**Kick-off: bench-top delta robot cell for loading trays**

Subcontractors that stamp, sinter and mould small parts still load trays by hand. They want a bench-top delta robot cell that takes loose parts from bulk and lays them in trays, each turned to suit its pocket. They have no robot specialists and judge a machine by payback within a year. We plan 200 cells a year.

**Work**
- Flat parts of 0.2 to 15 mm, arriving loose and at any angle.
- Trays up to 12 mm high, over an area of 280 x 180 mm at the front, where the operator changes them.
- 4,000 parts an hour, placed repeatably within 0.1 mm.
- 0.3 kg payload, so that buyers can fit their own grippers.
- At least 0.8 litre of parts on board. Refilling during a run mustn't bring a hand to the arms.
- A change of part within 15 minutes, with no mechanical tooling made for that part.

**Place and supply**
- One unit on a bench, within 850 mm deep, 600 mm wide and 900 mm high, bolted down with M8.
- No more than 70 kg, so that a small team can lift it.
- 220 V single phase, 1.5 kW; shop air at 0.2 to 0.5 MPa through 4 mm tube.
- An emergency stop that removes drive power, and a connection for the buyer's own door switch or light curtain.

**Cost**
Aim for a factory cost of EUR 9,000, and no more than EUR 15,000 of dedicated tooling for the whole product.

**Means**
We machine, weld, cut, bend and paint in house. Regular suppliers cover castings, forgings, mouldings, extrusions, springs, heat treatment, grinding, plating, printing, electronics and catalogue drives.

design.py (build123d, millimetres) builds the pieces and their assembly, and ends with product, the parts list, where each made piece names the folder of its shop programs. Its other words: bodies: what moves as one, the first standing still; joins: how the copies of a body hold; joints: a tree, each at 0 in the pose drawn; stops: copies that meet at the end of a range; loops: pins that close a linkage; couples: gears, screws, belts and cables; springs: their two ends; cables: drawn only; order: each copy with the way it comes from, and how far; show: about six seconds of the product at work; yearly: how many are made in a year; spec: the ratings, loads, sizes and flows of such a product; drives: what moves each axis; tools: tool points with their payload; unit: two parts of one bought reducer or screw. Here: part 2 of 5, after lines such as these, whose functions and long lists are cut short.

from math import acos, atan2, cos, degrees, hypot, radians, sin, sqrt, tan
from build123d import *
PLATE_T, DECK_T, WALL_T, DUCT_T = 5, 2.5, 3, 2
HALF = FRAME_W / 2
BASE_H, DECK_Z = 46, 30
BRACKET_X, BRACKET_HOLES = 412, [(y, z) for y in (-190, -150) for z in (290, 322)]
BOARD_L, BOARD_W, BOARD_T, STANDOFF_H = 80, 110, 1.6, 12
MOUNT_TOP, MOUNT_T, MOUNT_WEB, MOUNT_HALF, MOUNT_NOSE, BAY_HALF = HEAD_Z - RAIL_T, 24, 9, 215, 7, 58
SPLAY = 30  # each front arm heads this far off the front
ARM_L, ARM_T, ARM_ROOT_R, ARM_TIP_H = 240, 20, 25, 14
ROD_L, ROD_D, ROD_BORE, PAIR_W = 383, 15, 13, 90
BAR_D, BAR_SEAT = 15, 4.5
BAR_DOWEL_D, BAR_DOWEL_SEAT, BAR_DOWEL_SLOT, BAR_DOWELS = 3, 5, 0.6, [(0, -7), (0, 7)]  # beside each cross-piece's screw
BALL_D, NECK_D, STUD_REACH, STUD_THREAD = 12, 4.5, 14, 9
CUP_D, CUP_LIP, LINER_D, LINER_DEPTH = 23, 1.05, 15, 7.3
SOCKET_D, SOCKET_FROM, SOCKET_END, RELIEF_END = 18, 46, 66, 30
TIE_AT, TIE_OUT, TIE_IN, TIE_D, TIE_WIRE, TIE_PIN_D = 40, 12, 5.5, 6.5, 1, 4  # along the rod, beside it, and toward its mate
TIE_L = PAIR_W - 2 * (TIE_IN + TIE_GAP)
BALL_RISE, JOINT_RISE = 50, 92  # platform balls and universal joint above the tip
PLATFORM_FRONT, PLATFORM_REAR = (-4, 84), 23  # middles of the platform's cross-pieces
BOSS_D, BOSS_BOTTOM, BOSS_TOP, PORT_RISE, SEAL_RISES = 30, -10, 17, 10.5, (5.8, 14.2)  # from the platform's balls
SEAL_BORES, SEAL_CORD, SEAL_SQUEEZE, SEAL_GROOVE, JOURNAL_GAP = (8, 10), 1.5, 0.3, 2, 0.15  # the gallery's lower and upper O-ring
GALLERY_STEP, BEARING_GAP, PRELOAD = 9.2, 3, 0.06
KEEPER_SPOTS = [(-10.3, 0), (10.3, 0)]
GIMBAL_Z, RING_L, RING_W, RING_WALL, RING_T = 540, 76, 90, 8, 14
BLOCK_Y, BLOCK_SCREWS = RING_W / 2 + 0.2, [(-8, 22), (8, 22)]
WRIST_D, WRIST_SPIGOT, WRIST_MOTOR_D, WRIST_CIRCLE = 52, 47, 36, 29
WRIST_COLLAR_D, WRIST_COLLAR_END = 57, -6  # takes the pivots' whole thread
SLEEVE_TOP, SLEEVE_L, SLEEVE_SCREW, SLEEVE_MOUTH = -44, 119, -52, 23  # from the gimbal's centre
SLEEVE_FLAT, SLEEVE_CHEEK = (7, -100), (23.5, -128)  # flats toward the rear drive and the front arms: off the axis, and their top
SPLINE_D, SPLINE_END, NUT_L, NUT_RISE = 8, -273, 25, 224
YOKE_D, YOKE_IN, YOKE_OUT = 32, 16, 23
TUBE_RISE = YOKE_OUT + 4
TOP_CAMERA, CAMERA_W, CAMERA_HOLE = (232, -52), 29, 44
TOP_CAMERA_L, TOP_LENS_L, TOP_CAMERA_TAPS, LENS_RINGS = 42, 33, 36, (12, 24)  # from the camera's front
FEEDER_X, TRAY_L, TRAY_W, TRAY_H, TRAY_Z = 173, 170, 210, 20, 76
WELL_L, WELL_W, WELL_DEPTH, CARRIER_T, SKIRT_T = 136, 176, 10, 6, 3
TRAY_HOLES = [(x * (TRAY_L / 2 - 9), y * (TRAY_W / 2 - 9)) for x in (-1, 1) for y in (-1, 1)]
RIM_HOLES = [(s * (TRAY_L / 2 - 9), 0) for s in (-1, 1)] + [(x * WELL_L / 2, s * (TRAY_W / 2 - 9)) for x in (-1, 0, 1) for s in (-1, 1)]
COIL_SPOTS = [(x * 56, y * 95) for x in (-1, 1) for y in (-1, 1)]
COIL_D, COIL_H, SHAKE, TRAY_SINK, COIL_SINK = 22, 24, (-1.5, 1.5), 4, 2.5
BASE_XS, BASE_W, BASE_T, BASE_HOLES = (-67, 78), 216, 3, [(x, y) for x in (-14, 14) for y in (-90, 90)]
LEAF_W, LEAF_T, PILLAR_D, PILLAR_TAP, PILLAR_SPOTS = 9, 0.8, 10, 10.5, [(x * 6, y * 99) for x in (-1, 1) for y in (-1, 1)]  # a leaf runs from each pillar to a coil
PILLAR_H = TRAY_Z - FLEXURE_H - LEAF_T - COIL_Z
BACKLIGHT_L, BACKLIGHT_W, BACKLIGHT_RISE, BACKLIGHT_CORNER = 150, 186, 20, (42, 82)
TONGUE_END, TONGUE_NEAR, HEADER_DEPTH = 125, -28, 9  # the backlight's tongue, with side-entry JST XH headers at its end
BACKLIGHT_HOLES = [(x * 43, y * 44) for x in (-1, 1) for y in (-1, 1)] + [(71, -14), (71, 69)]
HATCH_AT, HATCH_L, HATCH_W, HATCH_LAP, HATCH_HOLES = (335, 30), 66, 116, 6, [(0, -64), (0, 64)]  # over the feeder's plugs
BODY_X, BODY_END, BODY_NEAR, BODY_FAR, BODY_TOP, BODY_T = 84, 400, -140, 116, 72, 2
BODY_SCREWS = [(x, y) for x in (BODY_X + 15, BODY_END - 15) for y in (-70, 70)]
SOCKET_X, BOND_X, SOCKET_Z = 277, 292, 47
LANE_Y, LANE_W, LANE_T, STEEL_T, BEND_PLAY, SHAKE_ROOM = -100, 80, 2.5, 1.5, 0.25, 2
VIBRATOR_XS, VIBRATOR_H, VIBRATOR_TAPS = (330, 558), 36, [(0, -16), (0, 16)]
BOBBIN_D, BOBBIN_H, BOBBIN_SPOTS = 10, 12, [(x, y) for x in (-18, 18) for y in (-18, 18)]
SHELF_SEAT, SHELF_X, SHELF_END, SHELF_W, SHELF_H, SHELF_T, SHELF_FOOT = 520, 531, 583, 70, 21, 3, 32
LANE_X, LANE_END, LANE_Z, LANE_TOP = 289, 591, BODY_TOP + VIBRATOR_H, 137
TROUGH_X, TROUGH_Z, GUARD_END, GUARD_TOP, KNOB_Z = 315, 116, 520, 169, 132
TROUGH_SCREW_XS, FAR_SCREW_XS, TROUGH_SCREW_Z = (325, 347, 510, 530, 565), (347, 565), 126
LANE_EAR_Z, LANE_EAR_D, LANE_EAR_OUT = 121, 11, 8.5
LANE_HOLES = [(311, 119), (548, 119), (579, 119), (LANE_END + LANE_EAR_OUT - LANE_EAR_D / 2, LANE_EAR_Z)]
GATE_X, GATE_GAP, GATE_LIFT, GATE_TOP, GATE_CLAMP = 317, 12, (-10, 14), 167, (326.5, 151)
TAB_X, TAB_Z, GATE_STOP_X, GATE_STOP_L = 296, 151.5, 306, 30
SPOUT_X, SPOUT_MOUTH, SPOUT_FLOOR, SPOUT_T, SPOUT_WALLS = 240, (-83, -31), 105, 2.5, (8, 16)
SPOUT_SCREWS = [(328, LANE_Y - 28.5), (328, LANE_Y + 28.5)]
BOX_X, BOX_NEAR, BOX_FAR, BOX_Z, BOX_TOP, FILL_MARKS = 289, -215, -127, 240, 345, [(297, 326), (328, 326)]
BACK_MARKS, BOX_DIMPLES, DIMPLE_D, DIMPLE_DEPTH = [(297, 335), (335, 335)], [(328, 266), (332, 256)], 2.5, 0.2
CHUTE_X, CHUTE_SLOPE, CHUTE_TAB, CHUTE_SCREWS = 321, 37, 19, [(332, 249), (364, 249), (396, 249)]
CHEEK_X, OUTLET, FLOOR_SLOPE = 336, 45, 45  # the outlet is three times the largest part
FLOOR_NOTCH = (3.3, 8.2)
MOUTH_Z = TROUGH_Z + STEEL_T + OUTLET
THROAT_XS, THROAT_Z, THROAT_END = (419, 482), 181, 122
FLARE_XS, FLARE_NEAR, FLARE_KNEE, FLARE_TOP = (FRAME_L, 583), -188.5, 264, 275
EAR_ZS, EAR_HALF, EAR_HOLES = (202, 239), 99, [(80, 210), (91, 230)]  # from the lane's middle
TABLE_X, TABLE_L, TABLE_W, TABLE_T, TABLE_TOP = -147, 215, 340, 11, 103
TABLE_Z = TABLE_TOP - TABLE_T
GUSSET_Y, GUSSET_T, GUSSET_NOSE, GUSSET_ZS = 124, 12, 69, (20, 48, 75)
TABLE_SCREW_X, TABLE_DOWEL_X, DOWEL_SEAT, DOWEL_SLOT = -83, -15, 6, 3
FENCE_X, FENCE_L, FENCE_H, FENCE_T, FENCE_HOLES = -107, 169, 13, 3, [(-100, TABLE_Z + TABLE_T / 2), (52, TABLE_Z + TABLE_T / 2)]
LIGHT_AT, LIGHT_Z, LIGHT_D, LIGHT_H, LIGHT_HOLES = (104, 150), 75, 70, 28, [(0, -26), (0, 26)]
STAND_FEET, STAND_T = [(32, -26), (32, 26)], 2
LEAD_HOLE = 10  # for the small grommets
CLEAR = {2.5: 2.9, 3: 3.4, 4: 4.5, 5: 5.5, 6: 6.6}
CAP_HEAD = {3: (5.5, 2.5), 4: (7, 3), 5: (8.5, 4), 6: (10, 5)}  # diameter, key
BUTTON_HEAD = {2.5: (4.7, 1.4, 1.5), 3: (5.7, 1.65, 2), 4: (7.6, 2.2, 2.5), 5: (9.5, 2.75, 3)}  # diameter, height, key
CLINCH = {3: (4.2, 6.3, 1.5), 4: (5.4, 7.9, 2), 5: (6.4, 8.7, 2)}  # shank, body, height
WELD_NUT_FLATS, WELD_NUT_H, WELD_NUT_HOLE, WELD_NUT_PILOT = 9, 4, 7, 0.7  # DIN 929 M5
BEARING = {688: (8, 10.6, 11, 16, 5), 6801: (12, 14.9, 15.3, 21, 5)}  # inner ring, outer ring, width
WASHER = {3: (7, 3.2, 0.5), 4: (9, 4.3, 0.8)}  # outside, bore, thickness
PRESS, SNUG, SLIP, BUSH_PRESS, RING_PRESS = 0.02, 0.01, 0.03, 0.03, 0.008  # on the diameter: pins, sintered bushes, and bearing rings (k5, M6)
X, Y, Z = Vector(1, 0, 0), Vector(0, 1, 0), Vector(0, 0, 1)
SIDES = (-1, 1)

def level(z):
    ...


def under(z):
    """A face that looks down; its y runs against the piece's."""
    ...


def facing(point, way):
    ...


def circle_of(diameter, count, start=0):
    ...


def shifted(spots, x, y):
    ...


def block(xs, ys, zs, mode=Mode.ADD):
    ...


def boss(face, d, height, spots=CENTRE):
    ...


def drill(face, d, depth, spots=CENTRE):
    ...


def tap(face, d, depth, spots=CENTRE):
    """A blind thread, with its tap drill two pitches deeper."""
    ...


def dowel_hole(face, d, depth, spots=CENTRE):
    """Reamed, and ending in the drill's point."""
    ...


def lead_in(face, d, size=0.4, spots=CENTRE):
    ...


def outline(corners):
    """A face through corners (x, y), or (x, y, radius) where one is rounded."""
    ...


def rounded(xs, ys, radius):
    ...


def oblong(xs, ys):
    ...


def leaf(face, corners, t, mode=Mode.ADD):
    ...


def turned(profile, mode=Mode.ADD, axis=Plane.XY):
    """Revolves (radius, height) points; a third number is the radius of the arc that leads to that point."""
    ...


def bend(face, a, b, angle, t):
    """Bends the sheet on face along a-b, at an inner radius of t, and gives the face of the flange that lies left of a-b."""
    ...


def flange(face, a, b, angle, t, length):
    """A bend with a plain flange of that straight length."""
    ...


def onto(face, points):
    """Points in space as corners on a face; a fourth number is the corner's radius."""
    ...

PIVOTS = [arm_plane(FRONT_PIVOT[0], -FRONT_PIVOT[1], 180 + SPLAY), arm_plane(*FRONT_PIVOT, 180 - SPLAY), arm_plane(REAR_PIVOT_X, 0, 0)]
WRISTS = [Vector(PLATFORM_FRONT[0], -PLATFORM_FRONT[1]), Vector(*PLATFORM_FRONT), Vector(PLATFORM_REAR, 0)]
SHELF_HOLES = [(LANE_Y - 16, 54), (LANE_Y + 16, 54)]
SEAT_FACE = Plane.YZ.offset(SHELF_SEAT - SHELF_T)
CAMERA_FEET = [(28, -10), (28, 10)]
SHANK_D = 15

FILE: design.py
CUP = [(0, -CUP_D / 2), (CUP_D / 2, 0, CUP_D / 2), (SHANK_D / 2, sqrt(CUP_D**2 - SHANK_D**2) / 2, CUP_D / 2), (SHANK_D / 2, 13), (SOCKET_D / 2, 19), (SOCKET_D / 2, SOCKET_END - 0.5),
       (SOCKET_D / 2 - 0.5, SOCKET_END), (ROD_D / 2 + 0.35, SOCKET_END), (ROD_D / 2 + 0.05, SOCKET_END - 0.3), (ROD_D / 2 + 0.05, SOCKET_FROM), (0, SOCKET_FROM)]


def make_cup():
    """About its ball's centre, open toward +x; the flat lets the rod lean 56 degrees over its cross-piece.

    The springs' pin lies toward the other rod, so that their pull turns the cup's mouth to its ball.
    """
    with BuildPart() as cup:
        turned(CUP)
        block((CUP_LIP, CUP_D), (-CUP_D, CUP_D), (-CUP_D, RELIEF_END), Mode.SUBTRACT)
        drill(Plane.YZ.offset(CUP_LIP), LINER_D, CUP_LIP + LINER_DEPTH)
        lead_in(Plane.YZ.offset(CUP_LIP), LINER_D, 0.3)
        drill(facing((TIE_IN, SOCKET_D / 2, TIE_AT), Y), TIE_PIN_D - PRESS, SOCKET_D)
    return cup.part


VENT_R, SEAT_R, LINER_BAND = 1.5, BALL_D / 2 + 0.02, -4
LINER = [(VENT_R, -LINER_DEPTH), (LINER_D / 2 - 0.3, -LINER_DEPTH), (LINER_D / 2 + 0.04, 0.5 - LINER_DEPTH), (LINER_D / 2 + 0.04, LINER_BAND), (LINER_D / 2 - 0.02, LINER_BAND + 0.3),
         (LINER_D / 2 - 0.02, CUP_LIP), (sqrt(SEAT_R**2 - CUP_LIP**2), CUP_LIP), (SEAT_R, 0, -SEAT_R), (VENT_R, -sqrt(SEAT_R**2 - VENT_R**2), -SEAT_R)]


def make_liner():
    """Is pressed only by a band at its thick foot; the thin wall round the ball's equator stays free."""
    with BuildPart() as liner:
        turned(LINER)
    return liner.part


def tube(outside, bore, length):
    with BuildPart() as piece:
        boss(level(0), outside, length)
        drill(level(length), bore, length)
    return piece.part


def make_tie_spring():
    return tube(TIE_D, TIE_D - 2 * TIE_WIRE, TIE_L)


PADS = [Plane(wrist, x_dir=pivot.x_dir, z_dir=Z) for wrist, pivot in zip(WRISTS, PIVOTS)]
TOOL_SEAT = BEARING[688][3] - RING_PRESS
RIB_XS, RIB_TOP, AIR_WAY = (-4, 9), 9, 1.5
RIB_BACKS = (-9, -19)  # the rib's flanks, from a front cross-piece's axis
GALLERY_DS, GALLERY_CONE = [bore + 2 * (SEAL_CORD - SEAL_SQUEEZE) for bore in SEAL_BORES], 12
GALLERY_TIP = GALLERY_STEP - GALLERY_CONE / 2 / tan(radians(30))
SEAT_TOP = BOSS_BOTTOM + 2 * BEARING[688][4] + BEARING_GAP


def make_platform():
    """About the nozzle's axis, at the height of its balls: a bearing boss, a rib, and three pads for cross-pieces.

    The rib takes the front pairs' twist, so it runs on at full height behind each of their pads.
    The gallery is stepped, and the port lies in its wide part: the lower seal passes the port without touching it, and enters its own bore by a cone.
    """
    pad, toe = ARM_T / 2, 7
    spot = lambda x, y: tuple(PADS[1].from_local_coords((x, y)))[:2]
    front_knee, rear_knee = (spot(back, (spot(back, 0)[0] - x) / sin(radians(SPLAY))) for x, back in zip(RIB_XS, RIB_BACKS))
    heel = [(*rear_knee, 6.5), (*spot(RIB_BACKS[1], -pad), 3)]
    rib = [*heel, spot(RIB_BACKS[0], -pad), front_knee]
    foot = [(PLATFORM_REAR + toe, pad), (RIB_XS[1], pad, 3.5), *heel, spot(toe, -pad), spot(toe, pad), (*spot(RIB_BACKS[0], pad), 3.5), front_knee]
    with BuildPart() as platform:
        for half, top in ((foot, -BAR_SEAT), (rib, RIB_TOP)):
            with BuildSketch(level(BOSS_BOTTOM)) as plan:
                add(outline(half + [(c[0], -c[1], *c[2:]) for c in reversed(half)]))
                Circle(BOSS_D / 2)
                fillet([v for v in plan.vertices() if abs(hypot(v.X, v.Y) - BOSS_D / 2) < 0.01 and abs(v.Y) > 1 and (v.X < 0 or top > 0)], 3.5)
            extrude(amount=top - BOSS_BOTTOM)
        boss(level(RIB_TOP).rotated((0, 0, 180)), BOSS_D, BOSS_TOP - RIB_TOP)
        bottom = under(BOSS_BOTTOM)
        drill(bottom, TOOL_SEAT, SEAT_TOP - BOSS_BOTTOM)
        lead_in(bottom, TOOL_SEAT, 0.3)
        drill(bottom, 13, SEAT_TOP - BOSS_BOTTOM + 0.5)
        drill(level(BOSS_TOP), GALLERY_DS[0], BOSS_TOP - BOSS_BOTTOM)
        drill(level(BOSS_TOP), GALLERY_DS[1], BOSS_TOP - GALLERY_STEP)
        lead_in(level(BOSS_TOP), GALLERY_DS[1], 0.6)
        turned([(0, GALLERY_STEP), (0, GALLERY_TIP), (GALLERY_CONE / 2, GALLERY_STEP)], Mode.SUBTRACT)
        tap(bottom, 3, 7, KEEPER_SPOTS)
        for face in PADS:
            drill(face.offset(-BAR_SEAT), 5, -BAR_SEAT - BOSS_BOTTOM)
            drill(face.offset(-BAR_SEAT), BAR_DOWEL_D - PRESS, -BAR_SEAT - BOSS_BOTTOM, BAR_DOWELS)
        port = facing((BOSS_D / 2, 0, PORT_RISE), X)
        tap(port, 3, 5)
        drill(port, AIR_WAY, BOSS_D / 2)
    return platform.part


def groove(radius, root, middle, width):
    return [(radius, middle - width / 2), (root, middle - width / 2), (root, middle + width / 2), (radius, middle + width / 2)]


SPINDLE_END, SPINDLE_NUT_H = BOSS_BOTTOM - 7.2, 7
LOW_JOURNAL, HIGH_JOURNAL = (d / 2 - JOURNAL_GAP for d in GALLERY_DS)
YOKE_SEAT, YOKE_PIN = JOINT_RISE - BALL_RISE - YOKE_OUT, (YOKE_IN + YOKE_OUT) / 2
SPINDLE_BORE, SPINDLE_TAP = 4.2, 6
SPINDLE = [(0, PORT_RISE + 1.5), (SPINDLE_BORE / 2, PORT_RISE + 1.5), (SPINDLE_BORE / 2, SPINDLE_END), (3.4, SPINDLE_END), (4, SPINDLE_END + 0.6), *groove(4, 3.3, BOSS_BOTTOM - 0.5, 1.5), (4, SEAT_TOP),
           (LOW_JOURNAL, SEAT_TOP), *groove(LOW_JOURNAL, SEAL_BORES[0] / 2, SEAL_RISES[0], SEAL_GROOVE), (LOW_JOURNAL, PORT_RISE + 1.2), (HIGH_JOURNAL, PORT_RISE + 1.5),
           *groove(HIGH_JOURNAL, SEAL_BORES[1] / 2, SEAL_RISES[1], SEAL_GROOVE), (HIGH_JOURNAL, YOKE_SEAT), (3.99, YOKE_SEAT), (3.99, YOKE_SEAT + 6.4), (3.6, YOKE_SEAT + 6.8), (0, YOKE_SEAT + 6.8)]


def make_spindle():
    """Slips through its bearings, which its nut clamps. Hollow: vacuum enters by the gallery between two soft, greased seals, squeezed 20%."""
    with BuildPart() as spindle:
        turned(SPINDLE)
        drill(under(SPINDLE_END), 5, SPINDLE_TAP)
        drill(facing((HIGH_JOURNAL, 0, PORT_RISE), X), AIR_WAY, HIGH_JOURNAL)
        drill(facing((0, 5, JOINT_RISE - BALL_RISE - YOKE_PIN), Y), 3, 10)
    return spindle.part


def ring_profile(bore, outside, length):
    return [(bore / 2, 0), (outside / 2, 0), (outside / 2, length), (bore / 2, length)]


OUTER_SPACER, INNER_SPACER = ring_profile(13.7, 15.9, BEARING_GAP), ring_profile(8.1, 10.5, BEARING_GAP - PRELOAD)


def make_outer_spacer():
    """Lies between the outer rings of the spindle's bearings."""
    return spun(OUTER_SPACER)


def make_inner_spacer():
    """Is shorter than the outer one by its bearings' measured play, so that the spindle's nut preloads them back to back."""
    return spun(INNER_SPACER)


SPINDLE_NUT, NUT_FLATS = [(4, 0), (6.5, 0), (6.5, SPINDLE_NUT_H - 1.5), (5.2, SPINDLE_NUT_H - 0.5), (5.2, SPINDLE_NUT_H), (4, SPINDLE_NUT_H)], 11


def make_spindle_nut():
    with BuildPart() as nut:
        turned(SPINDLE_NUT)
        for s in SIDES:
            block((s * NUT_FLATS / 2, s * 8), (-8, 8), (0, 4), Mode.SUBTRACT)
    return nut.part


HOLDER_SEAL, HOLDER_L = 1, 8
HOLDER = [(0.8, 4.8), (2, 4.8), (2.5, 4.3), (2.5, 1.5), (1.9, 1.5), (1.9, 0), (5, 0), (5, -HOLDER_SEAL), (6.5, -HOLDER_SEAL), (6.5, -2.5), (3.5, -HOLDER_L), (1.5, -HOLDER_L),
          (1.5, 4.5 - HOLDER_L), (1.25, 4.5 - HOLDER_L), (1.25, 5.5 - HOLDER_L), (0.8, 5.5 - HOLDER_L)]


def make_nozzle_holder():
    with BuildPart() as holder:
        turned(HOLDER)
    return holder.part


# ---------------------------------------------------------------- robot: gimbal and telescopic shaft of axis 4, about the gimbal's centre
GIMBAL_RISE, BUSH_D = GIMBAL_Z - MOUNT_TOP, 8
PIVOT_D, PIVOT_L, PIVOT_THREAD = 6, 10, 9.5  # shoulder screw ISO 7379 6 x 10
PIVOT_PLAY = 0.15  # between the ring and the head of each of the wrist's pivots


def make_gimbal_block():
    with BuildPart() as post:
        leaf(Plane.XY, [(-14, 0), (14, 0), (14, 29, 4), (-14, 29, 4)], 7)
        block((-14, 14), (0, PIVOT_L - 0.3), (0, GIMBAL_RISE + 8))
        drill(level(7), CLEAR[4], 7, BLOCK_SCREWS)
        drill(facing((0, 0, GIMBAL_RISE), -Y), BUSH_D, PIVOT_L)
    return post.part


def make_gimbal_ring():
    with BuildPart() as ring:
        with BuildSketch():
            RectangleRounded(RING_L, RING_W, 28)
            RectangleRounded(RING_L - 2 * RING_WALL, RING_W - 2 * RING_WALL, 20, mode=Mode.SUBTRACT)
        extrude(amount=RING_T / 2, both=True)
        for s in SIDES:
            drill(facing((s * RING_L / 2, 0, 0), s * X), BUSH_D, RING_WALL + 1)
            drill(facing((0, s * RING_W / 2, 0), s * Y), 5, RING_WALL + 1)
    return ring.part


WRIST_FACE, WRIST_BULKHEAD, WRIST_BEARINGS, WRIST_SET = -2, -36, (-36, -21), -9.5
WRIST_SEAT, WRIST_PAD = (BEARING[6801][3] - RING_PRESS) / 2, RING_L / 2 + PIVOT_PLAY - PIVOT_L
WRIST_HOUSING = [(19, -58), (WRIST_SPIGOT / 2 - 0.53, -58), (WRIST_SPIGOT / 2 - 0.03, -57.5), (WRIST_SPIGOT / 2 - 0.03, SLEEVE_TOP), (WRIST_D / 2, SLEEVE_TOP),
                 (WRIST_D / 2, WRIST_COLLAR_END - 1), (WRIST_COLLAR_D / 2, WRIST_COLLAR_END + 1), (WRIST_COLLAR_D / 2, 9), (WRIST_COLLAR_D / 2 - 1, 10),
                 (WRIST_MOTOR_D / 2 + 0.5, 10), (WRIST_MOTOR_D / 2 + 0.5, WRIST_FACE), (11.4, WRIST_FACE), (11, WRIST_FACE - 0.4), (11, WRIST_BEARINGS[1] + 5.5), (WRIST_SEAT, WRIST_BEARINGS[1] + 5),
                 (WRIST_SEAT, WRIST_BEARINGS[1]), (9, WRIST_BEARINGS[1]), (9, WRIST_BULKHEAD + 5), (WRIST_SEAT, WRIST_BULKHEAD + 5), (WRIST_SEAT, WRIST_BULKHEAD + 0.3),
                 (WRIST_SEAT + 0.3, WRIST_BULKHEAD), (19, WRIST_BULKHEAD)]
WRIST_HOLES, WRIST_CLEAR = circle_of(WRIST_CIRCLE, 4, 45), 3.6
SLEEVE_WAYS = [Vector(*spot) for spot in circle_of(2, 3, -90)]


def make_wrist_housing():
    with BuildPart() as housing:
        turned(WRIST_HOUSING)
        drill(level(WRIST_FACE), WRIST_CLEAR, WRIST_FACE - WRIST_BULKHEAD, WRIST_HOLES)
        for s in SIDES:
            drill(facing((s * WRIST_COLLAR_D / 2, 0, 0), s * X), 9, WRIST_COLLAR_D / 2 - WRIST_PAD)
            drill(facing((s * WRIST_PAD, 0, 0), s * X), 5, PIVOT_THREAD + 2)
        drill(facing((0, -WRIST_D / 2, WRIST_SET), -Y), 4.2, 17)  # reaches the spindle's set screw
        for way in SLEEVE_WAYS:
            drill(facing(way * WRIST_D / 2 + Z * SLEEVE_SCREW, way), 3, 8)
    return housing.part


SLEEVE_END = SLEEVE_TOP - SLEEVE_L
SLEEVE = [(SLEEVE_MOUTH / 2, SLEEVE_END), (20, SLEEVE_END), (20, SLEEVE_END + 5), (23.5, SLEEVE_END + 5), (27.5, SLEEVE_END + 10), (27.5, SLEEVE_END + 31), (WRIST_D / 2, SLEEVE_END + 33), (WRIST_D / 2, SLEEVE_TOP),
          (WRIST_SPIGOT / 2 + 0.4, SLEEVE_TOP), (WRIST_SPIGOT / 2, SLEEVE_TOP - 0.4), (WRIST_SPIGOT / 2, SLEEVE_END + 40), (21.5, SLEEVE_END + 38), (21.5, SLEEVE_END + 10),
          (SLEEVE_MOUTH / 2, SLEEVE_END + 10)]


def make_wrist_sleeve():
    """Guards the spline's greased length."""
    with BuildPart() as sleeve:
        turned(SLEEVE)
        block((SLEEVE_FLAT[0], WRIST_D), (-WRIST_D, WRIST_D), (SLEEVE_END, SLEEVE_FLAT[1]), Mode.SUBTRACT)
        for s in SIDES:
            block((-WRIST_D, WRIST_D), (s * SLEEVE_CHEEK[0], s * WRIST_D), (SLEEVE_END, SLEEVE_CHEEK[1]), Mode.SUBTRACT)
        for way in SLEEVE_WAYS:
            drill(facing(way * WRIST_D / 2 + Z * SLEEVE_SCREW, way), CLEAR[3], 4)
    return sleeve.part


SPLINE_TOP, SPLINE_PIN, PIN_SEAT, CLIP_T = -39, -45, 3 - PRESS, 1
WRIST_JOURNAL = (BEARING[6801][0] + RING_PRESS) / 2
WRIST_SPINDLE = [(0, SPLINE_TOP), (SPLINE_D / 2, SPLINE_TOP), (SPLINE_D / 2, -50.6), (SPLINE_D / 2 + 0.4, -51), (6.8, -51), (7.2, -50.6), (7.2, WRIST_BULKHEAD), (WRIST_JOURNAL, WRIST_BULKHEAD),
                 *groove(WRIST_JOURNAL, 5.75, WRIST_BEARINGS[1] + 5.55, 1.1), (WRIST_JOURNAL, -5.5), (5.5, -5), (2.5, -5), (2.5, -17), (0, -17)]


def make_wrist_spindle():
    with BuildPart() as spindle:
        turned(WRIST_SPINDLE)
        drill(facing((0, -7, WRIST_SET), -Y), 3, 7)
        drill(facing((0, 8, SPLINE_PIN), Y), PIN_SEAT, 16)
    return spindle.part


# The sliding half lies about the universal joint's centre.
COLLAR_RISE, NUT_BORE, YOKE_GROOVE = 150, ROD_D + 0.1, 2
FERRULE_VENT = 5  # lets the tube breathe as the spline slides
NUT_HOUSING = [(NUT_BORE / 2, COLLAR_RISE), (10, COLLAR_RISE), (10.5, COLLAR_RISE + 0.5), (10.5, COLLAR_RISE + 5.5), (10, COLLAR_RISE + 6), (8.75, COLLAR_RISE + 6),
               (8.75, NUT_RISE + NUT_L), (NUT_BORE / 2, NUT_RISE + NUT_L)]
FERRULE = [(FERRULE_VENT / 2, YOKE_IN + 0.2), (3.6, YOKE_IN + 0.2), (3.99, YOKE_IN + 0.6), (3.99, YOKE_OUT), (7.5, YOKE_OUT), (7.5, YOKE_OUT + YOKE_GROOVE), (9, YOKE_OUT + YOKE_GROOVE), (9, 42.5), (8.5, 43),
           (ROD_D / 2 + 0.35, 43), (ROD_D / 2 + 0.05, 42.7), (ROD_D / 2 + 0.05, TUBE_RISE), (FERRULE_VENT / 2, TUBE_RISE)]
GUIDE_DISC = [(1.7, 0), (6.4, 0), (6.4, -4.5), (5.9, -5), (3.1, -5), (3.1, -2), (1.7, -2)]


def make_nut_housing():
    with BuildPart() as housing:
        turned(NUT_HOUSING)
    return housing.part


def make_ferrule():
    with BuildPart() as ferrule:
        turned(FERRULE)
        drill(facing((5, 0, YOKE_PIN), X), 3, 10)
    return ferrule.part


def make_guide_disc():
    with BuildPart() as disc:
        turned(GUIDE_DISC)
    return disc.part


CAMERA_SCREWS = [(-10, 0), (10, 0)]
TOP_CAMERA_RISE = TOP_CAMERA_TAPS - MOUNT_T


def make_camera_bracket():
    """Holds the top camera's front level with the mount's underside: the lens hangs free, and its rings are set in place."""
    t, back = STAND_T, CAMERA_W / 2
    with BuildPart() as bracket:
        leaf(Plane.XY, [(back + 2 * t, -17), (38, -17, 3), (38, 17, 3), (back + 2 * t, 17)], t)
        flange(Plane.XY, (back + 2 * t, -17), (back + 2 * t, 17), 90, t, TOP_CAMERA_RISE + 2)
        drill(level(t), CLEAR[4], t, CAMERA_FEET)
        drill(Plane.YZ.offset(back + t), CLEAR[3], t, shifted(CAMERA_SCREWS, 0, TOP_CAMERA_RISE))
    return bracket.part


# ---------------------------------------------------------------- feeder, table and lower camera
def make_feeder_plate():
    """Its thin floor is the backlight's diffuser; its skirt hides the carrier."""
    with BuildPart() as plate:
        with BuildSketch():
            RectangleRounded(TRAY_L, TRAY_W, 7)
        extrude(amount=TRAY_H)
        with BuildSketch(level(TRAY_H)):
            RectangleRounded(WELL_L, WELL_W, 7)
        extrude(amount=-WELL_DEPTH, mode=Mode.SUBTRACT)
        with BuildSketch():
            RectangleRounded(TRAY_L - 2 * SKIRT_T, TRAY_W - 2 * SKIRT_T, 4.5)
        extrude(amount=CARRIER_T, mode=Mode.SUBTRACT)
        drill(level(TRAY_H), CLEAR[3], TRAY_H, TRAY_HOLES)
        drill(level(TRAY_H), 6, TRAY_SINK, TRAY_HOLES)
        drill(level(TRAY_H), CLEAR[3], TRAY_SINK, RIM_HOLES)  # for the pegs of a higher rim
    return plate.part


def make_feeder_carrier():
    with BuildPart() as carrier:
        with BuildSketch():
            RectangleRounded(TRAY_L - 2 * SKIRT_T - 0.6, TRAY_W - 2 * SKIRT_T - 0.6, 5)
            RectangleRounded(WELL_L, WELL_W, 7, mode=Mode.SUBTRACT)
        extrude(amount=CARRIER_T)
        drill(level(CARRIER_T), 3, CARRIER_T, TRAY_HOLES)
        drill(level(CARRIER_T), CLEAR[4], CARRIER_T, COIL_SPOTS)
        drill(level(CARRIER_T), 8, COIL_SINK, COIL_SPOTS)
    return carrier.part


def make_feeder_base():
    """Carries coils, pillars and backlight."""
    with BuildPart() as base:
        leaf(Plane.XY, rounded(BASE_XS, (-BASE_W / 2, BASE_W / 2), 4), BASE_T)
        for d, spots in ((CLEAR[5], COIL_SPOTS), (CLEAR[4], BASE_HOLES + PILLAR_SPOTS), (CLINCH[3][0], BACKLIGHT_HOLES)):
            drill(level(BASE_T), d, BASE_T, spots)
    return base.part


LEAF_WAYS = [Vector(*coil) - Vector(*pillar) for coil, pillar in zip(COIL_SPOTS, PILLAR_SPOTS)]
LEAF_L = LEAF_WAYS[0].length


def make_feeder_leaf():
    with BuildPart() as spring:
        with BuildSketch(), Locations((LEAF_L / 2, 0)):
            SlotCenterToCenter(LEAF_L, LEAF_W)
        extrude(amount=LEAF_T)
        drill(level(LEAF_T), CLEAR[4], LEAF_T, [(0, 0), (LEAF_L, 0)])
    return spring.part


PILLAR = [(0, 0), (PILLAR_D / 2 - 0.3, 0), (PILLAR_D / 2, 0.3), (PILLAR_D / 2, PILLAR_H - 0.3), (PILLAR_D / 2 - 0.3, PILLAR_H), (0, PILLAR_H)]


def make_leaf_pillar():
    with BuildPart() as pillar:
        turned(PILLAR)
        for face in (level(PILLAR_H), under(0)):
            tap(face, 4, PILLAR_TAP)
    return pillar.part


BACKLIGHT = [(sx * x, sy * y) for sx, sy in ((1, 1), (-1, 1), (-1, -1), (1, -1))
             for x, y in [(BACKLIGHT_L / 2, BACKLIGHT_CORNER[1]), BACKLIGHT_CORNER, (BACKLIGHT_CORNER[0], BACKLIGHT_W / 2)][::sx * sy]][1:]
BACKLIGHT += [(BACKLIGHT_L / 2, TONGUE_NEAR), (TONGUE_END, TONGUE_NEAR), (TONGUE_END, BACKLIGHT_CORNER[1])]


def make_backlight():
    """Larger than the plate's floor; the coils stand in its corners, and its tongue brings the plugs to the hatch."""
    with BuildPart() as board:
        leaf(Plane.XY, BACKLIGHT, BOARD_T)
        drill(level(BOARD_T), 3.2, BOARD_T, BACKLIGHT_HOLES)
    return board.part


BODY_FACE = Plane.XZ.offset(-BODY_NEAR)
FRONT_BOBBINS, REAR_BOBBINS = (shifted(BOBBIN_SPOTS, x, LANE_Y) for x in VIBRATOR_XS)
CARRIER_SCREWS = [spot for x in VIBRATOR_XS for spot in shifted(VIBRATOR_TAPS, x, LANE_Y)]
COIL_LEAD = (372, -50)

def make_feeder_body():
    t, drop = BODY_T, BODY_TOP - DECK_Z
    top, (x0, x1), (y0, y1) = level(BODY_TOP - t), (BODY_X + 2 * t, BODY_END - 2 * t), (BODY_NEAR + 2 * t, BODY_FAR - 2 * t)
    with BuildPart() as body:
        leaf(top, oblong((x0, x1), (y0, y1)), t)
        for a, b in (((x0 + 0.5, y1), (x1 - 0.5, y1)), ((x1 - 0.5, y0), (x0 + 0.5, y0))):
            flange(top, a, b, -90, t, drop - 2 * t)
        for a, b in (((x1, y1 - 0.5), (x1, y0 + 0.5)), ((x0, y0 + 0.5), (x0, y1 - 0.5))):
            wall = flange(top, a, b, -90, t, drop - 4 * t)
            flange(wall, (0, drop - 4 * t), (y1 - y0 - 1, drop - 4 * t), -90, t, 17)
        leaf(top, rounded((FEEDER_X - BACKLIGHT_L / 2 - 4, FEEDER_X + BACKLIGHT_L / 2 + 4), (1 - TRAY_W / 2, TRAY_W / 2 - 1), 8), t, Mode.SUBTRACT)
        drill(level(BODY_TOP), CLEAR[4], t, FRONT_BOBBINS)
        drill(level(BODY_TOP), LEAD_HOLE, t, [COIL_LEAD])
        with BuildSketch(top), Locations(HATCH_AT):
            RectangleRounded(HATCH_L, HATCH_W, 6)
        extrude(amount=t, mode=Mode.SUBTRACT)
        drill(level(BODY_TOP), CLINCH[3][0], t, shifted(HATCH_HOLES, *HATCH_AT))
        drill(level(DECK_Z + t), CLEAR[4], t, BODY_SCREWS)
        drill(level(BODY_TOP), 8, t, BODY_SCREWS[2:])  # passes a screw and its key
        drill(BODY_FACE, 12.2, t, [(SOCKET_X, SOCKET_Z)])
        drill(BODY_FACE, CLINCH[3][0], t, [(BOND_X, SOCKET_Z)])
    return body.part


def make_feeder_hatch():
    with BuildPart() as hatch:
        with BuildSketch():
            RectangleRounded(HATCH_L + 2 * HATCH_LAP, HATCH_W + 4 * HATCH_LAP, 4)
        extrude(amount=BODY_T)
        drill(level(BODY_T), CLEAR[3], BODY_T, HATCH_HOLES)
    return hatch.part


def make_vibrator_shelf():
    t, side = SHELF_T, SHELF_W / 2 - 2 * SHELF_T
    top, x0 = level(BODY_TOP - t), SHELF_SEAT + 2 * t
    near, far = LANE_Y - side, LANE_Y + side
    with BuildPart() as shelf:
        leaf(top, oblong((x0, SHELF_END), (near, far)), t)
        for a, b in (((SHELF_X, far), (SHELF_END, far)), ((SHELF_END, near), (SHELF_X, near))):
            flange(top, a, b, -90, t, SHELF_H - 2 * t)
        flange(top, (x0, near), (x0, far), -90, t, SHELF_FOOT - 2 * t - 2)
        drill(level(BODY_TOP), CLEAR[4], t, REAR_BOBBINS)
        drill(SEAT_FACE.offset(2 * t), CLEAR[4], t, SHELF_HOLES)
    return shelf.part


def lane_wall(floor, y, xs, t, top):
    """Bends up the near or the far wall of a channel; top is its upper edge as (x, z), from the rear to the front."""
    ends = [(x, y) for x in xs]
    side = bend(floor, *(ends if y > LANE_Y else reversed(ends)), 90, t)
    leaf(side, onto(side, [(c[0], 0, *c[1:]) for c in [*((x, side.origin.Z) for x in xs), *top]]), t)


TROUGH_PLAY = 0.1
TROUGH_W, TROUGH_TOP = LANE_W - 2 * (LANE_T + TROUGH_PLAY + WELD_NUT_H), LANE_TOP - 3
TROUGH_HALF = TROUGH_W / 2 - STEEL_T  # inside
LANE_NEAR = Plane.XZ.offset(LANE_W / 2 - LANE_Y)
NEAR_SCREWS, FAR_SCREWS = ([(x, TROUGH_SCREW_Z) for x in xs] for xs in (TROUGH_SCREW_XS, FAR_SCREW_XS))


def make_trough_carrier():
    """Light, and open at the rear; its near wall runs on beside the spout, and bears the gate's stop."""
    t, floor = LANE_T, level(LANE_Z)
    near, far = LANE_Y - LANE_W / 2 + 2 * t, LANE_Y + LANE_W / 2 - 2 * t
    with BuildPart() as carrier:
        leaf(floor, [(LANE_X, near), (LANE_END, near), (LANE_END, far), (GATE_X, far), (GATE_X, near + 8, 3), (LANE_X, near + 8, 2)], t)
        for y, front in ((near, LANE_X), (far, GATE_X)):
            lane_wall(floor, y, (front, LANE_END), t, [(LANE_END, LANE_TOP, 2), (front, LANE_TOP, 4)])
        with BuildSketch(LANE_NEAR), Locations((LANE_END + LANE_EAR_OUT - LANE_EAR_D, LANE_EAR_Z)):
            SlotOverall(2 * LANE_EAR_D, LANE_EAR_D)
        extrude(amount=-t)
        drill(LANE_NEAR, CLEAR[5], t, NEAR_SCREWS)
        drill(LANE_NEAR.offset(t - LANE_W), CLEAR[5], t, FAR_SCREWS)
        drill(LANE_NEAR, 3, t, LANE_HOLES)
        drill(floor.offset(t), CLEAR[4], t, CARRIER_SCREWS)
        drill(floor.offset(t), CLINCH[3][0], t, SPOUT_SCREWS)
    return carrier.part


def make_trough():
    """With the gate taken out it slides back, under both hoppers, for cleaning. Its nuts are welded on outside, so that the lane is smooth."""
    t, floor, end = STEEL_T, level(TROUGH_Z), LANE_END - 2 * STEEL_T
    near, far = LANE_Y - TROUGH_HALF + t, LANE_Y + TROUGH_HALF - t
    with BuildPart() as trough:
        leaf(floor, oblong((TROUGH_X, end), (near, far)), t)
        for y in (near, far):
            lane_wall(floor, y, (TROUGH_X, end), t, [(end, TROUGH_TOP), (GUARD_END, TROUGH_TOP, 1), (GUARD_END, GUARD_TOP, 2), (TROUGH_X, GUARD_TOP, 2)])
        flange(floor, (end, far - 0.5), (end, near + 0.5), 90, t, KNOB_Z + 7 - TROUGH_Z - 2 * t)
        drill(LANE_NEAR, WELD_NUT_HOLE, LANE_W / 2, NEAR_SCREWS)
        drill(LANE_NEAR.offset(-LANE_W / 2), WELD_NUT_HOLE, LANE_W / 2, FAR_SCREWS)
        drill(Plane.YZ.offset(LANE_END), CLINCH[4][0], t, [(LANE_Y, KNOB_Z)])
        with BuildSketch(LANE_NEAR), Locations((GATE_CLAMP[0], GATE_CLAMP[1] + sum(GATE_LIFT) / 2)):
            SlotCenterToCenter(GATE_LIFT[1] - GATE_LIFT[0], CLEAR[3], rotation=90)
        extrude(amount=-LANE_W, mode=Mode.SUBTRACT)
    return trough.part


GATE_HALF = TROUGH_HALF - BEND_PLAY
GATE_STOP = [(GATE_STOP_X, LANE_Y - (LANE_W - LANE_T) / 2)]


def make_gate():
    """Meters the parts over the trough's whole width, through a gap of 2 to 26; a set screw gives its height, and two clamp screws hold it."""
    t, face, ear = STEEL_T, Plane.YZ.offset(GATE_X), (GATE_CLAMP[1] - 7, GATE_TOP)
    low, root, relief = TROUGH_Z + t + GATE_GAP, GATE_HALF - 2 * t, ear[0] - t
    half = [(GATE_HALF, low), (GATE_HALF, relief), (root, relief), (root, GATE_TOP)]
    with BuildPart() as gate:
        leaf(face, [(LANE_Y + s * c[0], *c[1:]) for s in SIDES for c in half[::s]], t)
        for s in SIDES:
            flange(face, *((LANE_Y + s * root, z) for z in ear[::-s]), 90, t, 12)
        drill(LANE_NEAR, CLINCH[3][0], LANE_W, [GATE_CLAMP])
    return gate.part


def make_gate_tab():
    """Carries the gate's stop, on the near side only: the rear rods pass over the lane."""
    near, root = LANE_Y - LANE_W / 2 - 6, LANE_Y - GATE_HALF + 2 * STEEL_T
    with BuildPart() as tab:
        leaf(Plane.XY, [(GATE_X, LANE_Y), (TAB_X, root, 3), (TAB_X, near, 2), (TROUGH_X - 1, near, 2), (TROUGH_X - 1, root, 1), (GATE_X, root)], STEEL_T)
        drill(level(STEEL_T), CLINCH[4][0], STEEL_T, GATE_STOP)
    return tab.part


SPOUT_Z, SPOUT_LUG, SPOUT_END = LANE_Z + LANE_T, 3, 339


def make_spout():
    """Clear; it starts under the trough's lip, and its floor falls 8 degrees to a mouth 52 wide over the plate's rim."""
    t, lip, end, inlet = SPOUT_T, TROUGH_Z - 0.5, TROUGH_X + 4, TROUGH_W / 2 + 0.5
    plan = lambda grow: [(x, y + s * grow) for s, mouth in zip(SIDES, SPOUT_MOUTH) for x, y in [(SPOUT_X, mouth), (TROUGH_X, LANE_Y + s * inlet), (end, LANE_Y + s * inlet)][::s]]
    side = lambda low, front, back: Plane.XZ * outline([(SPOUT_X, SPOUT_FLOOR + low), (TROUGH_X, lip + low), (end, lip + low),
                                                        (end, lip + back), (TROUGH_X, lip + back), (SPOUT_X, SPOUT_FLOOR + front)])
    with BuildPart() as run:
        leaf(Plane.XY, plan(0), LANE_TOP)
        extrude(side(0, *(2 * wall for wall in SPOUT_WALLS)), amount=HALF, both=True, mode=Mode.INTERSECT)
    with BuildPart() as spout:
        leaf(Plane.XY, plan(STEEL_T), LANE_TOP)
        extrude(side(-t, *SPOUT_WALLS), amount=HALF, both=True, mode=Mode.INTERSECT)
        add(run.part, mode=Mode.SUBTRACT)
        foot = LANE_W / 2 - 2 * LANE_T - 0.5
        block((TROUGH_X - 3, end), (LANE_Y - foot + 4, LANE_Y + foot - 4), (SPOUT_Z, lip - 1))
        leaf(level(SPOUT_Z), rounded((TROUGH_X - 1, SPOUT_END), (LANE_Y - foot, LANE_Y + foot), 2), lip - SPOUT_Z)
        drill(level(lip), 10.5, lip - SPOUT_Z, CARRIER_SCREWS[:2])
        drill(level(lip), 6.5, lip - SPOUT_Z - SPOUT_LUG, SPOUT_SCREWS)
        drill(level(SPOUT_Z + SPOUT_LUG), CLEAR[3], SPOUT_LUG, SPOUT_SCREWS)
    return spout.part


# The box hopper's sheets butt on its flat end and cheek, and every seam is welded tight. Chute and downspout keep one width, and end as far
# over the trough's floor, below its rim, so that the heap in the trough stops the flow.
BOX_FACE, BOX_INSIDE, BOX_END = Plane.XZ.offset(-BOX_NEAR), BOX_FAR - STEEL_T, BRACKET_X - STEEL_T
BACK_FACE = Plane((0, BOX_INSIDE, 0), x_dir=-X, z_dir=Y)
CHUTE_BEND = 90 - CHUTE_SLOPE
CHUTE_SETBACK = STEEL_T * tan(radians(CHUTE_BEND / 2))
CHUTE_TOP = (BOX_NEAR + STEEL_T * (1 - cos(radians(CHUTE_BEND))), BOX_Z - STEEL_T * sin(radians(CHUTE_BEND)))
OUTLET_NEAR = LANE_Y - TROUGH_HALF + SHAKE_ROOM + STEEL_T
OUTLET_FAR = OUTLET_NEAR + OUTLET


def over_chute(y, above=0):
    """The point (y, z) that lies so far off the chute's floor."""
    return y, CHUTE_TOP[1] - (y - CHUTE_TOP[0]) * tan(radians(CHUTE_SLOPE)) + above / cos(radians(CHUTE_SLOPE))


def down_chute(start, end):
    return (end - start) / cos(radians(CHUTE_SLOPE))


DOWNSPOUT_EDGE = [(OUTLET_FAR + STEEL_T, MOUTH_Z), over_chute(OUTLET_FAR + STEEL_T, OUTLET + STEEL_T), over_chute(BOX_FAR, OUTLET + STEEL_T)]


def make_box_shell():
    t, face = STEEL_T, BOX_FACE.offset(-STEEL_T)
    with BuildPart() as shell:
        leaf(face, oblong((BOX_X + 2 * t, BOX_END), (BOX_Z, BOX_TOP)), t)
        flange(face, (BOX_X + 2 * t, BOX_Z), (BOX_X + 2 * t, BOX_TOP), -90, t, BOX_INSIDE - BOX_NEAR - 2 * t)
        drill(BOX_FACE, CLINCH[4][0], t, CHUTE_SCREWS)
        drill(BOX_FACE, 2, t, FILL_MARKS)
        dowel_hole(BOX_FACE, DIMPLE_D, DIMPLE_DEPTH, BOX_DIMPLES)
    return shell.part


def make_box_end():
    t = STEEL_T
    with BuildPart() as end:
        under_chute = [(BOX_NEAR - t, BOX_TOP), over_chute(BOX_NEAR - t, -t), over_chute(OUTLET_NEAR - t, -t), (OUTLET_NEAR - t, MOUTH_Z)]
        leaf(Plane.XY, under_chute + DOWNSPOUT_EDGE + [(BOX_FAR, BOX_TOP)], t)
        drill(level(t), CLINCH[5][0], t, BRACKET_HOLES)
    return end.part


def make_box_cheek():
    """Stands on the chute, so far back that the rear rods pass it."""
    with BuildPart() as cheek:
        leaf(Plane.XY, [(CHUTE_TOP[0], BOX_Z), CHUTE_TOP, over_chute(OUTLET_NEAR), (OUTLET_NEAR, MOUTH_Z), *DOWNSPOUT_EDGE, (BOX_FAR, BOX_Z)], STEEL_T)
    return cheek.part


def make_box_back():
    """Its tongue is the downspout's roof and far wall."""
    t, tongue = STEEL_T, BOX_END - CHEEK_X - STEEL_T
    knee, run = over_chute(BOX_INSIDE, OUTLET)[1] + 2 * CHUTE_SETBACK, down_chute(BOX_INSIDE, OUTLET_FAR) - 3 * CHUTE_SETBACK
    with BuildPart() as back:
        corners = [(BOX_END, knee), (BOX_END, BOX_TOP), (BOX_X, BOX_TOP), (BOX_X, BOX_Z), (CHEEK_X + t, BOX_Z), (CHEEK_X + t, knee)]
        leaf(BACK_FACE, [(-x, z) for x, z in corners], t)
        drill(BACK_FACE.offset(t), 2, t, [(-x, z) for x, z in BACK_MARKS])
        roof = flange(BACK_FACE, (-CHEEK_X - t, knee), (-BOX_END, knee), CHUTE_BEND, t, run)
        flange(roof, (0, run), (tongue, run), -CHUTE_BEND, t, over_chute(OUTLET_FAR, OUTLET)[1] - CHUTE_SETBACK - MOUTH_Z)
    return back.part


BOX_FLOOR = Plane((CHEEK_X + STEEL_T, BOX_NEAR + STEEL_T, BOX_Z), x_dir=Y, z_dir=(sin(radians(FLOOR_SLOPE)), 0, cos(radians(FLOOR_SLOPE))))


def make_box_floor():
    """Laps over the cheek, and is notched round the chute's first nut."""
    width, length = BOX_INSIDE - BOX_NEAR - STEEL_T, (CHEEK_X - BOX_X) / cos(radians(FLOOR_SLOPE))
    nut = BOX_FLOOR.to_local_coords(BOX_FACE.from_local_coords(CHUTE_SCREWS[0])).Y
    with BuildPart() as floor:
        leaf(Plane.XY, [(0, -STEEL_T), (width, -STEEL_T), (width, length), (0, length, 2.2)], STEEL_T)
        block((0, FLOOR_NOTCH[0]), (nut - FLOOR_NOTCH[1] / 2, nut + FLOOR_NOTCH[1] / 2), (0, STEEL_T), Mode.SUBTRACT)
    return floor.part


def make_chute():
    """Its tab lies outside the shell, and its skirt hangs inside the trough."""
    t, run = STEEL_T, down_chute(CHUTE_TOP[0], OUTLET_NEAR) - 2 * CHUTE_SETBACK
    with BuildPart() as chute:
        leaf(BOX_FACE, oblong((CHUTE_X, BOX_END), (BOX_Z, BOX_Z + CHUTE_TAB)), t)
        slope = flange(BOX_FACE, (BOX_END, BOX_Z), (CHUTE_X, BOX_Z), -CHUTE_BEND, t, run - 7 * t)
        leaf(slope, oblong((0, BOX_END - CHEEK_X), (0, run)), t)
        flange(slope, (0, run), (BOX_END - CHEEK_X, run), CHUTE_BEND, t, over_chute(OUTLET_NEAR)[1] - 2 * CHUTE_SETBACK - MOUTH_Z)
        drill(BOX_FACE.offset(t), CLEAR[4], t, CHUTE_SCREWS)
    return chute.part


# The flared hopper hangs on the frame, and its throat reaches into the trough without touching it. Its front leans back to the rear wall, so that all of its mouth lies outside.
THROAT_HALF, FLARE_HALF = TROUGH_HALF - SHAKE_ROOM - STEEL_T, LANE_Y - FLARE_NEAR
FLARE_CORNERS = [(0, -1), (1, -1), (1, 1), (0, 1)]  # front or rear, near or far
FLARE_SPREAD = (FLARE_HALF - THROAT_HALF) / (FLARE_KNEE - THROAT_Z)


def flare_side(z):
    """How far the outside of a side wall lies from the lane's middle at that height."""
    return THROAT_HALF + FLARE_SPREAD * (z - THROAT_Z) + STEEL_T * hypot(1, FLARE_SPREAD)


def flare_wall(k):
    """The wall from corner k to the next: a slope between an upright skirt and an upright lip."""
    t, ends = STEEL_T, [FLARE_CORNERS[k], FLARE_CORNERS[(k + 1) % 4]]
    low = [Vector(THROAT_XS[rear], LANE_Y + s * THROAT_HALF, THROAT_Z) for rear, s in ends]
    high = [Vector(FLARE_XS[rear], LANE_Y + s * FLARE_HALF, FLARE_KNEE) for rear, s in ends]
    along = (low[1] - low[0]).normalized()
    face = Plane(low[0], x_dir=along, z_dir=along.cross(high[0] - low[0]))
    lean = face.y_dir.get_angle(Z) * (1 if face.z_dir.Z < 0 else -1)
    foot, knee = (t * tan(radians(abs(lean) / 2)) * n for n in ((2, 1) if lean > 0 else (1, 2)))
    (a, b), (d, c) = ([face.to_local_coords(p) for p in row] for row in (low, high))
    edge = lambda start, end, y: (start + (end - start) * y / end.Y).X
    left, right = ([(pick(edge(start, end, y), corner.X) + gap, y) for corner, y in ((start, foot), (end, c.Y - knee))]
                   for start, end, pick, gap in ((a, d, max, 0.1), (b, c, min, -0.1)))
    shoulders = [[(edge(start, end, foot + t) + gap, foot + t)] * (abs(end.X - start.X) > 1 and (end.X - start.X) * gap < 0) for start, end, gap in ((a, d, 0.1), (b, c, -0.1))]
    leaf(face, [left[0], right[0], *shoulders[1], right[1], left[1], *shoulders[0]], t)
    flange(face, left[1], right[1], -lean, t, FLARE_TOP - FLARE_KNEE - knee)
    skirt, width = bend(face, right[0], left[0], lean, t), right[0][0] - left[0][0]
    drops = [THROAT_Z - foot - (MOUTH_Z, THROAT_END)[rear] for rear, _ in ends]
    leaf(skirt, [(0, 0), (width, 0), (width, drops[0]), (0, drops[1])], t)


def make_flare_near():
    with BuildPart() as wall:
        flare_wall(0)
    return wall.part


def make_flare_rear():
    with BuildPart() as wall:
        flare_wall(1)
    return wall.part


def make_flare_far():
    with BuildPart() as wall:
        flare_wall(2)
    return wall.part


def make_flare_front():
    with BuildPart() as wall:
        flare_wall(3)
    return wall.part


def make_flare_ear():
    """About the lane's middle; it follows the outside of a side wall."""
    with BuildPart() as ear:
        seam = [(flare_side(z), z) for z in EAR_ZS]
        leaf(Plane.XY, seam + [(EAR_HALF, z, 4) for z in reversed(EAR_ZS)], WALL_T)
        drill(level(WALL_T), CLEAR[5], WALL_T, EAR_HOLES)
    return ear.part


TABLE_SCREWS, TABLE_DOWELS = ([(x, s * GUSSET_Y) for s in SIDES] for x in (TABLE_SCREW_X, TABLE_DOWEL_X))
TABLE_MIDDLE, TABLE_EDGE = TABLE_X + TABLE_L / 2, TABLE_W / 2 - 8
TABLE_CORNERS = [(TABLE_MIDDLE + x * (TABLE_L / 2 - 7), y * TABLE_EDGE) for x in SIDES for y in SIDES]
TABLE_PEGS, EDGE_PEGS = [(42, -TABLE_EDGE), (42, TABLE_EDGE), (32, 0), (54, 0)], (-134, -127)


def make_table():
    """The near dowel's hole is round and the far one's a slot. A gauge pin in the nozzle's place, set into the middle hole, gives the arms their zero."""
    with BuildPart() as table:
        leaf(level(TABLE_Z), rounded((TABLE_X, TABLE_X + TABLE_L), (-TABLE_W / 2, TABLE_W / 2), 1), TABLE_T)
        top = level(TABLE_TOP)
        drill(top, 5, TABLE_T, TABLE_CORNERS)  # for the trays' stops
        drill(top, CLEAR[3], TABLE_T, TABLE_PEGS)
        drill(top, 8, TABLE_T, [(TABLE_MIDDLE, 0)])
        tap(under(TABLE_Z), 4, 7.5, TABLE_SCREWS)
        with BuildSketch(level(TABLE_Z)):
            with Locations(TABLE_DOWELS[0]):
                Circle((5 + SLIP) / 2)
            with Locations(TABLE_DOWELS[1]):
                SlotCenterToCenter(DOWEL_SLOT, 5 + SLIP, rotation=90)
        extrude(amount=DOWEL_SEAT + 1, mode=Mode.SUBTRACT)
        for s in SIDES:
            for x, z in FENCE_HOLES:
                tap(facing((x, s * TABLE_W / 2, z), s * Y), 3, 6.5)
            for x in EDGE_PEGS:
                dowel_hole(facing((x, s * TABLE_W / 2, TABLE_Z + TABLE_T / 2), s * Y), 2, 4)
    return table.part


def make_gusset():
    with BuildPart() as gusset:
        leaf(level(-GUSSET_T / 2), [(-93, TABLE_Z), (-93, GUSSET_NOSE + 5), (-88, GUSSET_NOSE), (-74, GUSSET_NOSE, 7), (-20, 12), (0, 12), (0, TABLE_Z)], GUSSET_T)
        drill(level(GUSSET_T / 2), 8, GUSSET_T, [(-48, 54), (-32, 42)])
        for s in SIDES:
            drill(Plane((0, 0, s * GUSSET_T / 2), x_dir=X, z_dir=s * Z), 6, 0.8, [(-11, s * z) for z in (44, 62)])
        drill(facing((TABLE_SCREW_X, TABLE_Z, 0), Y), CLEAR[5], TABLE_Z - GUSSET_NOSE)  # wide, as the gussets' spacing scatters
        dowel_hole(facing((TABLE_DOWEL_X, TABLE_Z, 0), Y), 5 - PRESS, DOWEL_SEAT)
        for z in GUSSET_ZS:
            tap(facing((0, z, 0), X), 5, 8.5)
    return gusset.part


def make_fence():
    """The strip on each side of the table that a tray's carrier hooks under."""
    with BuildPart() as fence:
        leaf(Plane.XY, rounded((FENCE_X, FENCE_X + FENCE_L), (TABLE_TOP - FENCE_H, TABLE_TOP), 1), FENCE_T)
        drill(level(FENCE_T), CLEAR[3], FENCE_T, FENCE_HOLES)
    return fence.part


LOW_CAMERA_Z = 50


def make_light_stand():
    """About the ring light's axis; the lower camera hangs on its leg."""
    t, half, back = STAND_T, 32, CAMERA_W / 2
    with BuildPart() as stand:
        leaf(level(DECK_Z), [(back + 2 * t, -half), (38, -half, 3), (38, half, 3), (back + 2 * t, half)], t)
        rise = LIGHT_Z - DECK_Z - 4 * t
        leg = flange(level(DECK_Z), (back + 2 * t, -half), (back + 2 * t, half), 90, t, rise)
        flange(leg, (0, rise), (2 * half, rise), -90, t, 34)
        drill(level(DECK_Z + t), CLEAR[4], t, STAND_FEET)
        drill(level(LIGHT_Z), 15, t)
        drill(level(LIGHT_Z), CLEAR[3], t, LIGHT_HOLES)
        drill(Plane.YZ.offset(back + t), CLEAR[3], t, [(y, LOW_CAMERA_Z) for y, _ in CAMERA_SCREWS])
    return stand.part


# ---------------------------------------------------------------- bought: standard parts
def screw_tip(d, length):
    return [(0, -length), (0.38 * d, -length), (d / 2, 0.12 * d - length), (d / 2, 0)]


def hexagon(face, flats, height, mode=Mode.ADD):
    with BuildSketch(face, mode=Mode.PRIVATE) as section:
        RegularPolygon(flats / 2, 6, major_radius=False)
    extrude(section.sketch, amount=height, mode=mode)


def spun(profile):
    with BuildPart() as piece:
        turned(profile)
    return piece.part


def socket_screw(profile, key, depth):
    with BuildPart() as screw:
        turned(profile)
        hexagon(level(profile[-1][1]), key, -depth, Mode.SUBTRACT)
    return screw.part


def cap_screw(d, length):
    head, key = CAP_HEAD[d]
    return socket_screw(screw_tip(d, length) + [(head / 2, 0), (head / 2, 0.9 * d), (0.45 * head, d), (0, d)], key, 0.55 * d)


def button_screw(d, length):
    head, height, key = BUTTON_HEAD[d]
    return socket_screw(screw_tip(d, length) + [(head / 2, 0), (head / 2, 0.15 * height), (0.62 * key, height, 0.6 * head), (0, height)], key, 0.6 * height)


def set_screw(d, length):
    return socket_screw(screw_tip(d, length) + [(0, 0)], d / 2, 0.4 * d)


def shoulder_screw():
    shoulder = [(r, z - PIVOT_L) for r, z in screw_tip(5, PIVOT_THREAD)] + [(PIVOT_D / 2 - 0.02, -PIVOT_L), (PIVOT_D / 2 - 0.02, 0)]
    return socket_screw(shoulder + [(5, 0), (5, 4), (4.5, 4.5), (0, 4.5)], 3, 2.5)


def hex_nut(d, flats, height):
    with BuildPart() as nut:
        hexagon(level(0), flats, height)
        drill(level(height), d, height)
    return nut.part


def washer(d):
    return tube(*WASHER[d])


BOBBIN_STUD, BOBBIN_NUT, KNOB_THREAD = 6, 5.5, 5


def bobbin(d, height):
    """A rubber mount with an M4 stud above and a nut below."""
    return spun([(2, 0), (d / 2, 0), (d / 2, height), (2, height), (2, height + BOBBIN_STUD), (0, height + BOBBIN_STUD), (0, BOBBIN_NUT), (2, BOBBIN_NUT)])


def knob():
    return spun(screw_tip(4, KNOB_THREAD) + [(3.5, 0), (3.5, 2), (6, 3.5), (6, 7), (4, 9), (0, 9)])


def clinch_nut(d):
    shank, body, height = CLINCH[d]
    return spun([(d / 2, -0.9), (shank / 2, -0.9), (shank / 2, 0), (body / 2, 0), (body / 2, height), (d / 2, height)])


def weld_nut():
    with BuildPart() as nut:
        hexagon(level(0), WELD_NUT_FLATS, WELD_NUT_H)
        boss(under(0), WELD_NUT_HOLE - 0.1, WELD_NUT_PILOT)
        drill(level(WELD_NUT_H), 5, WELD_NUT_H + WELD_NUT_PILOT)
    return nut.part
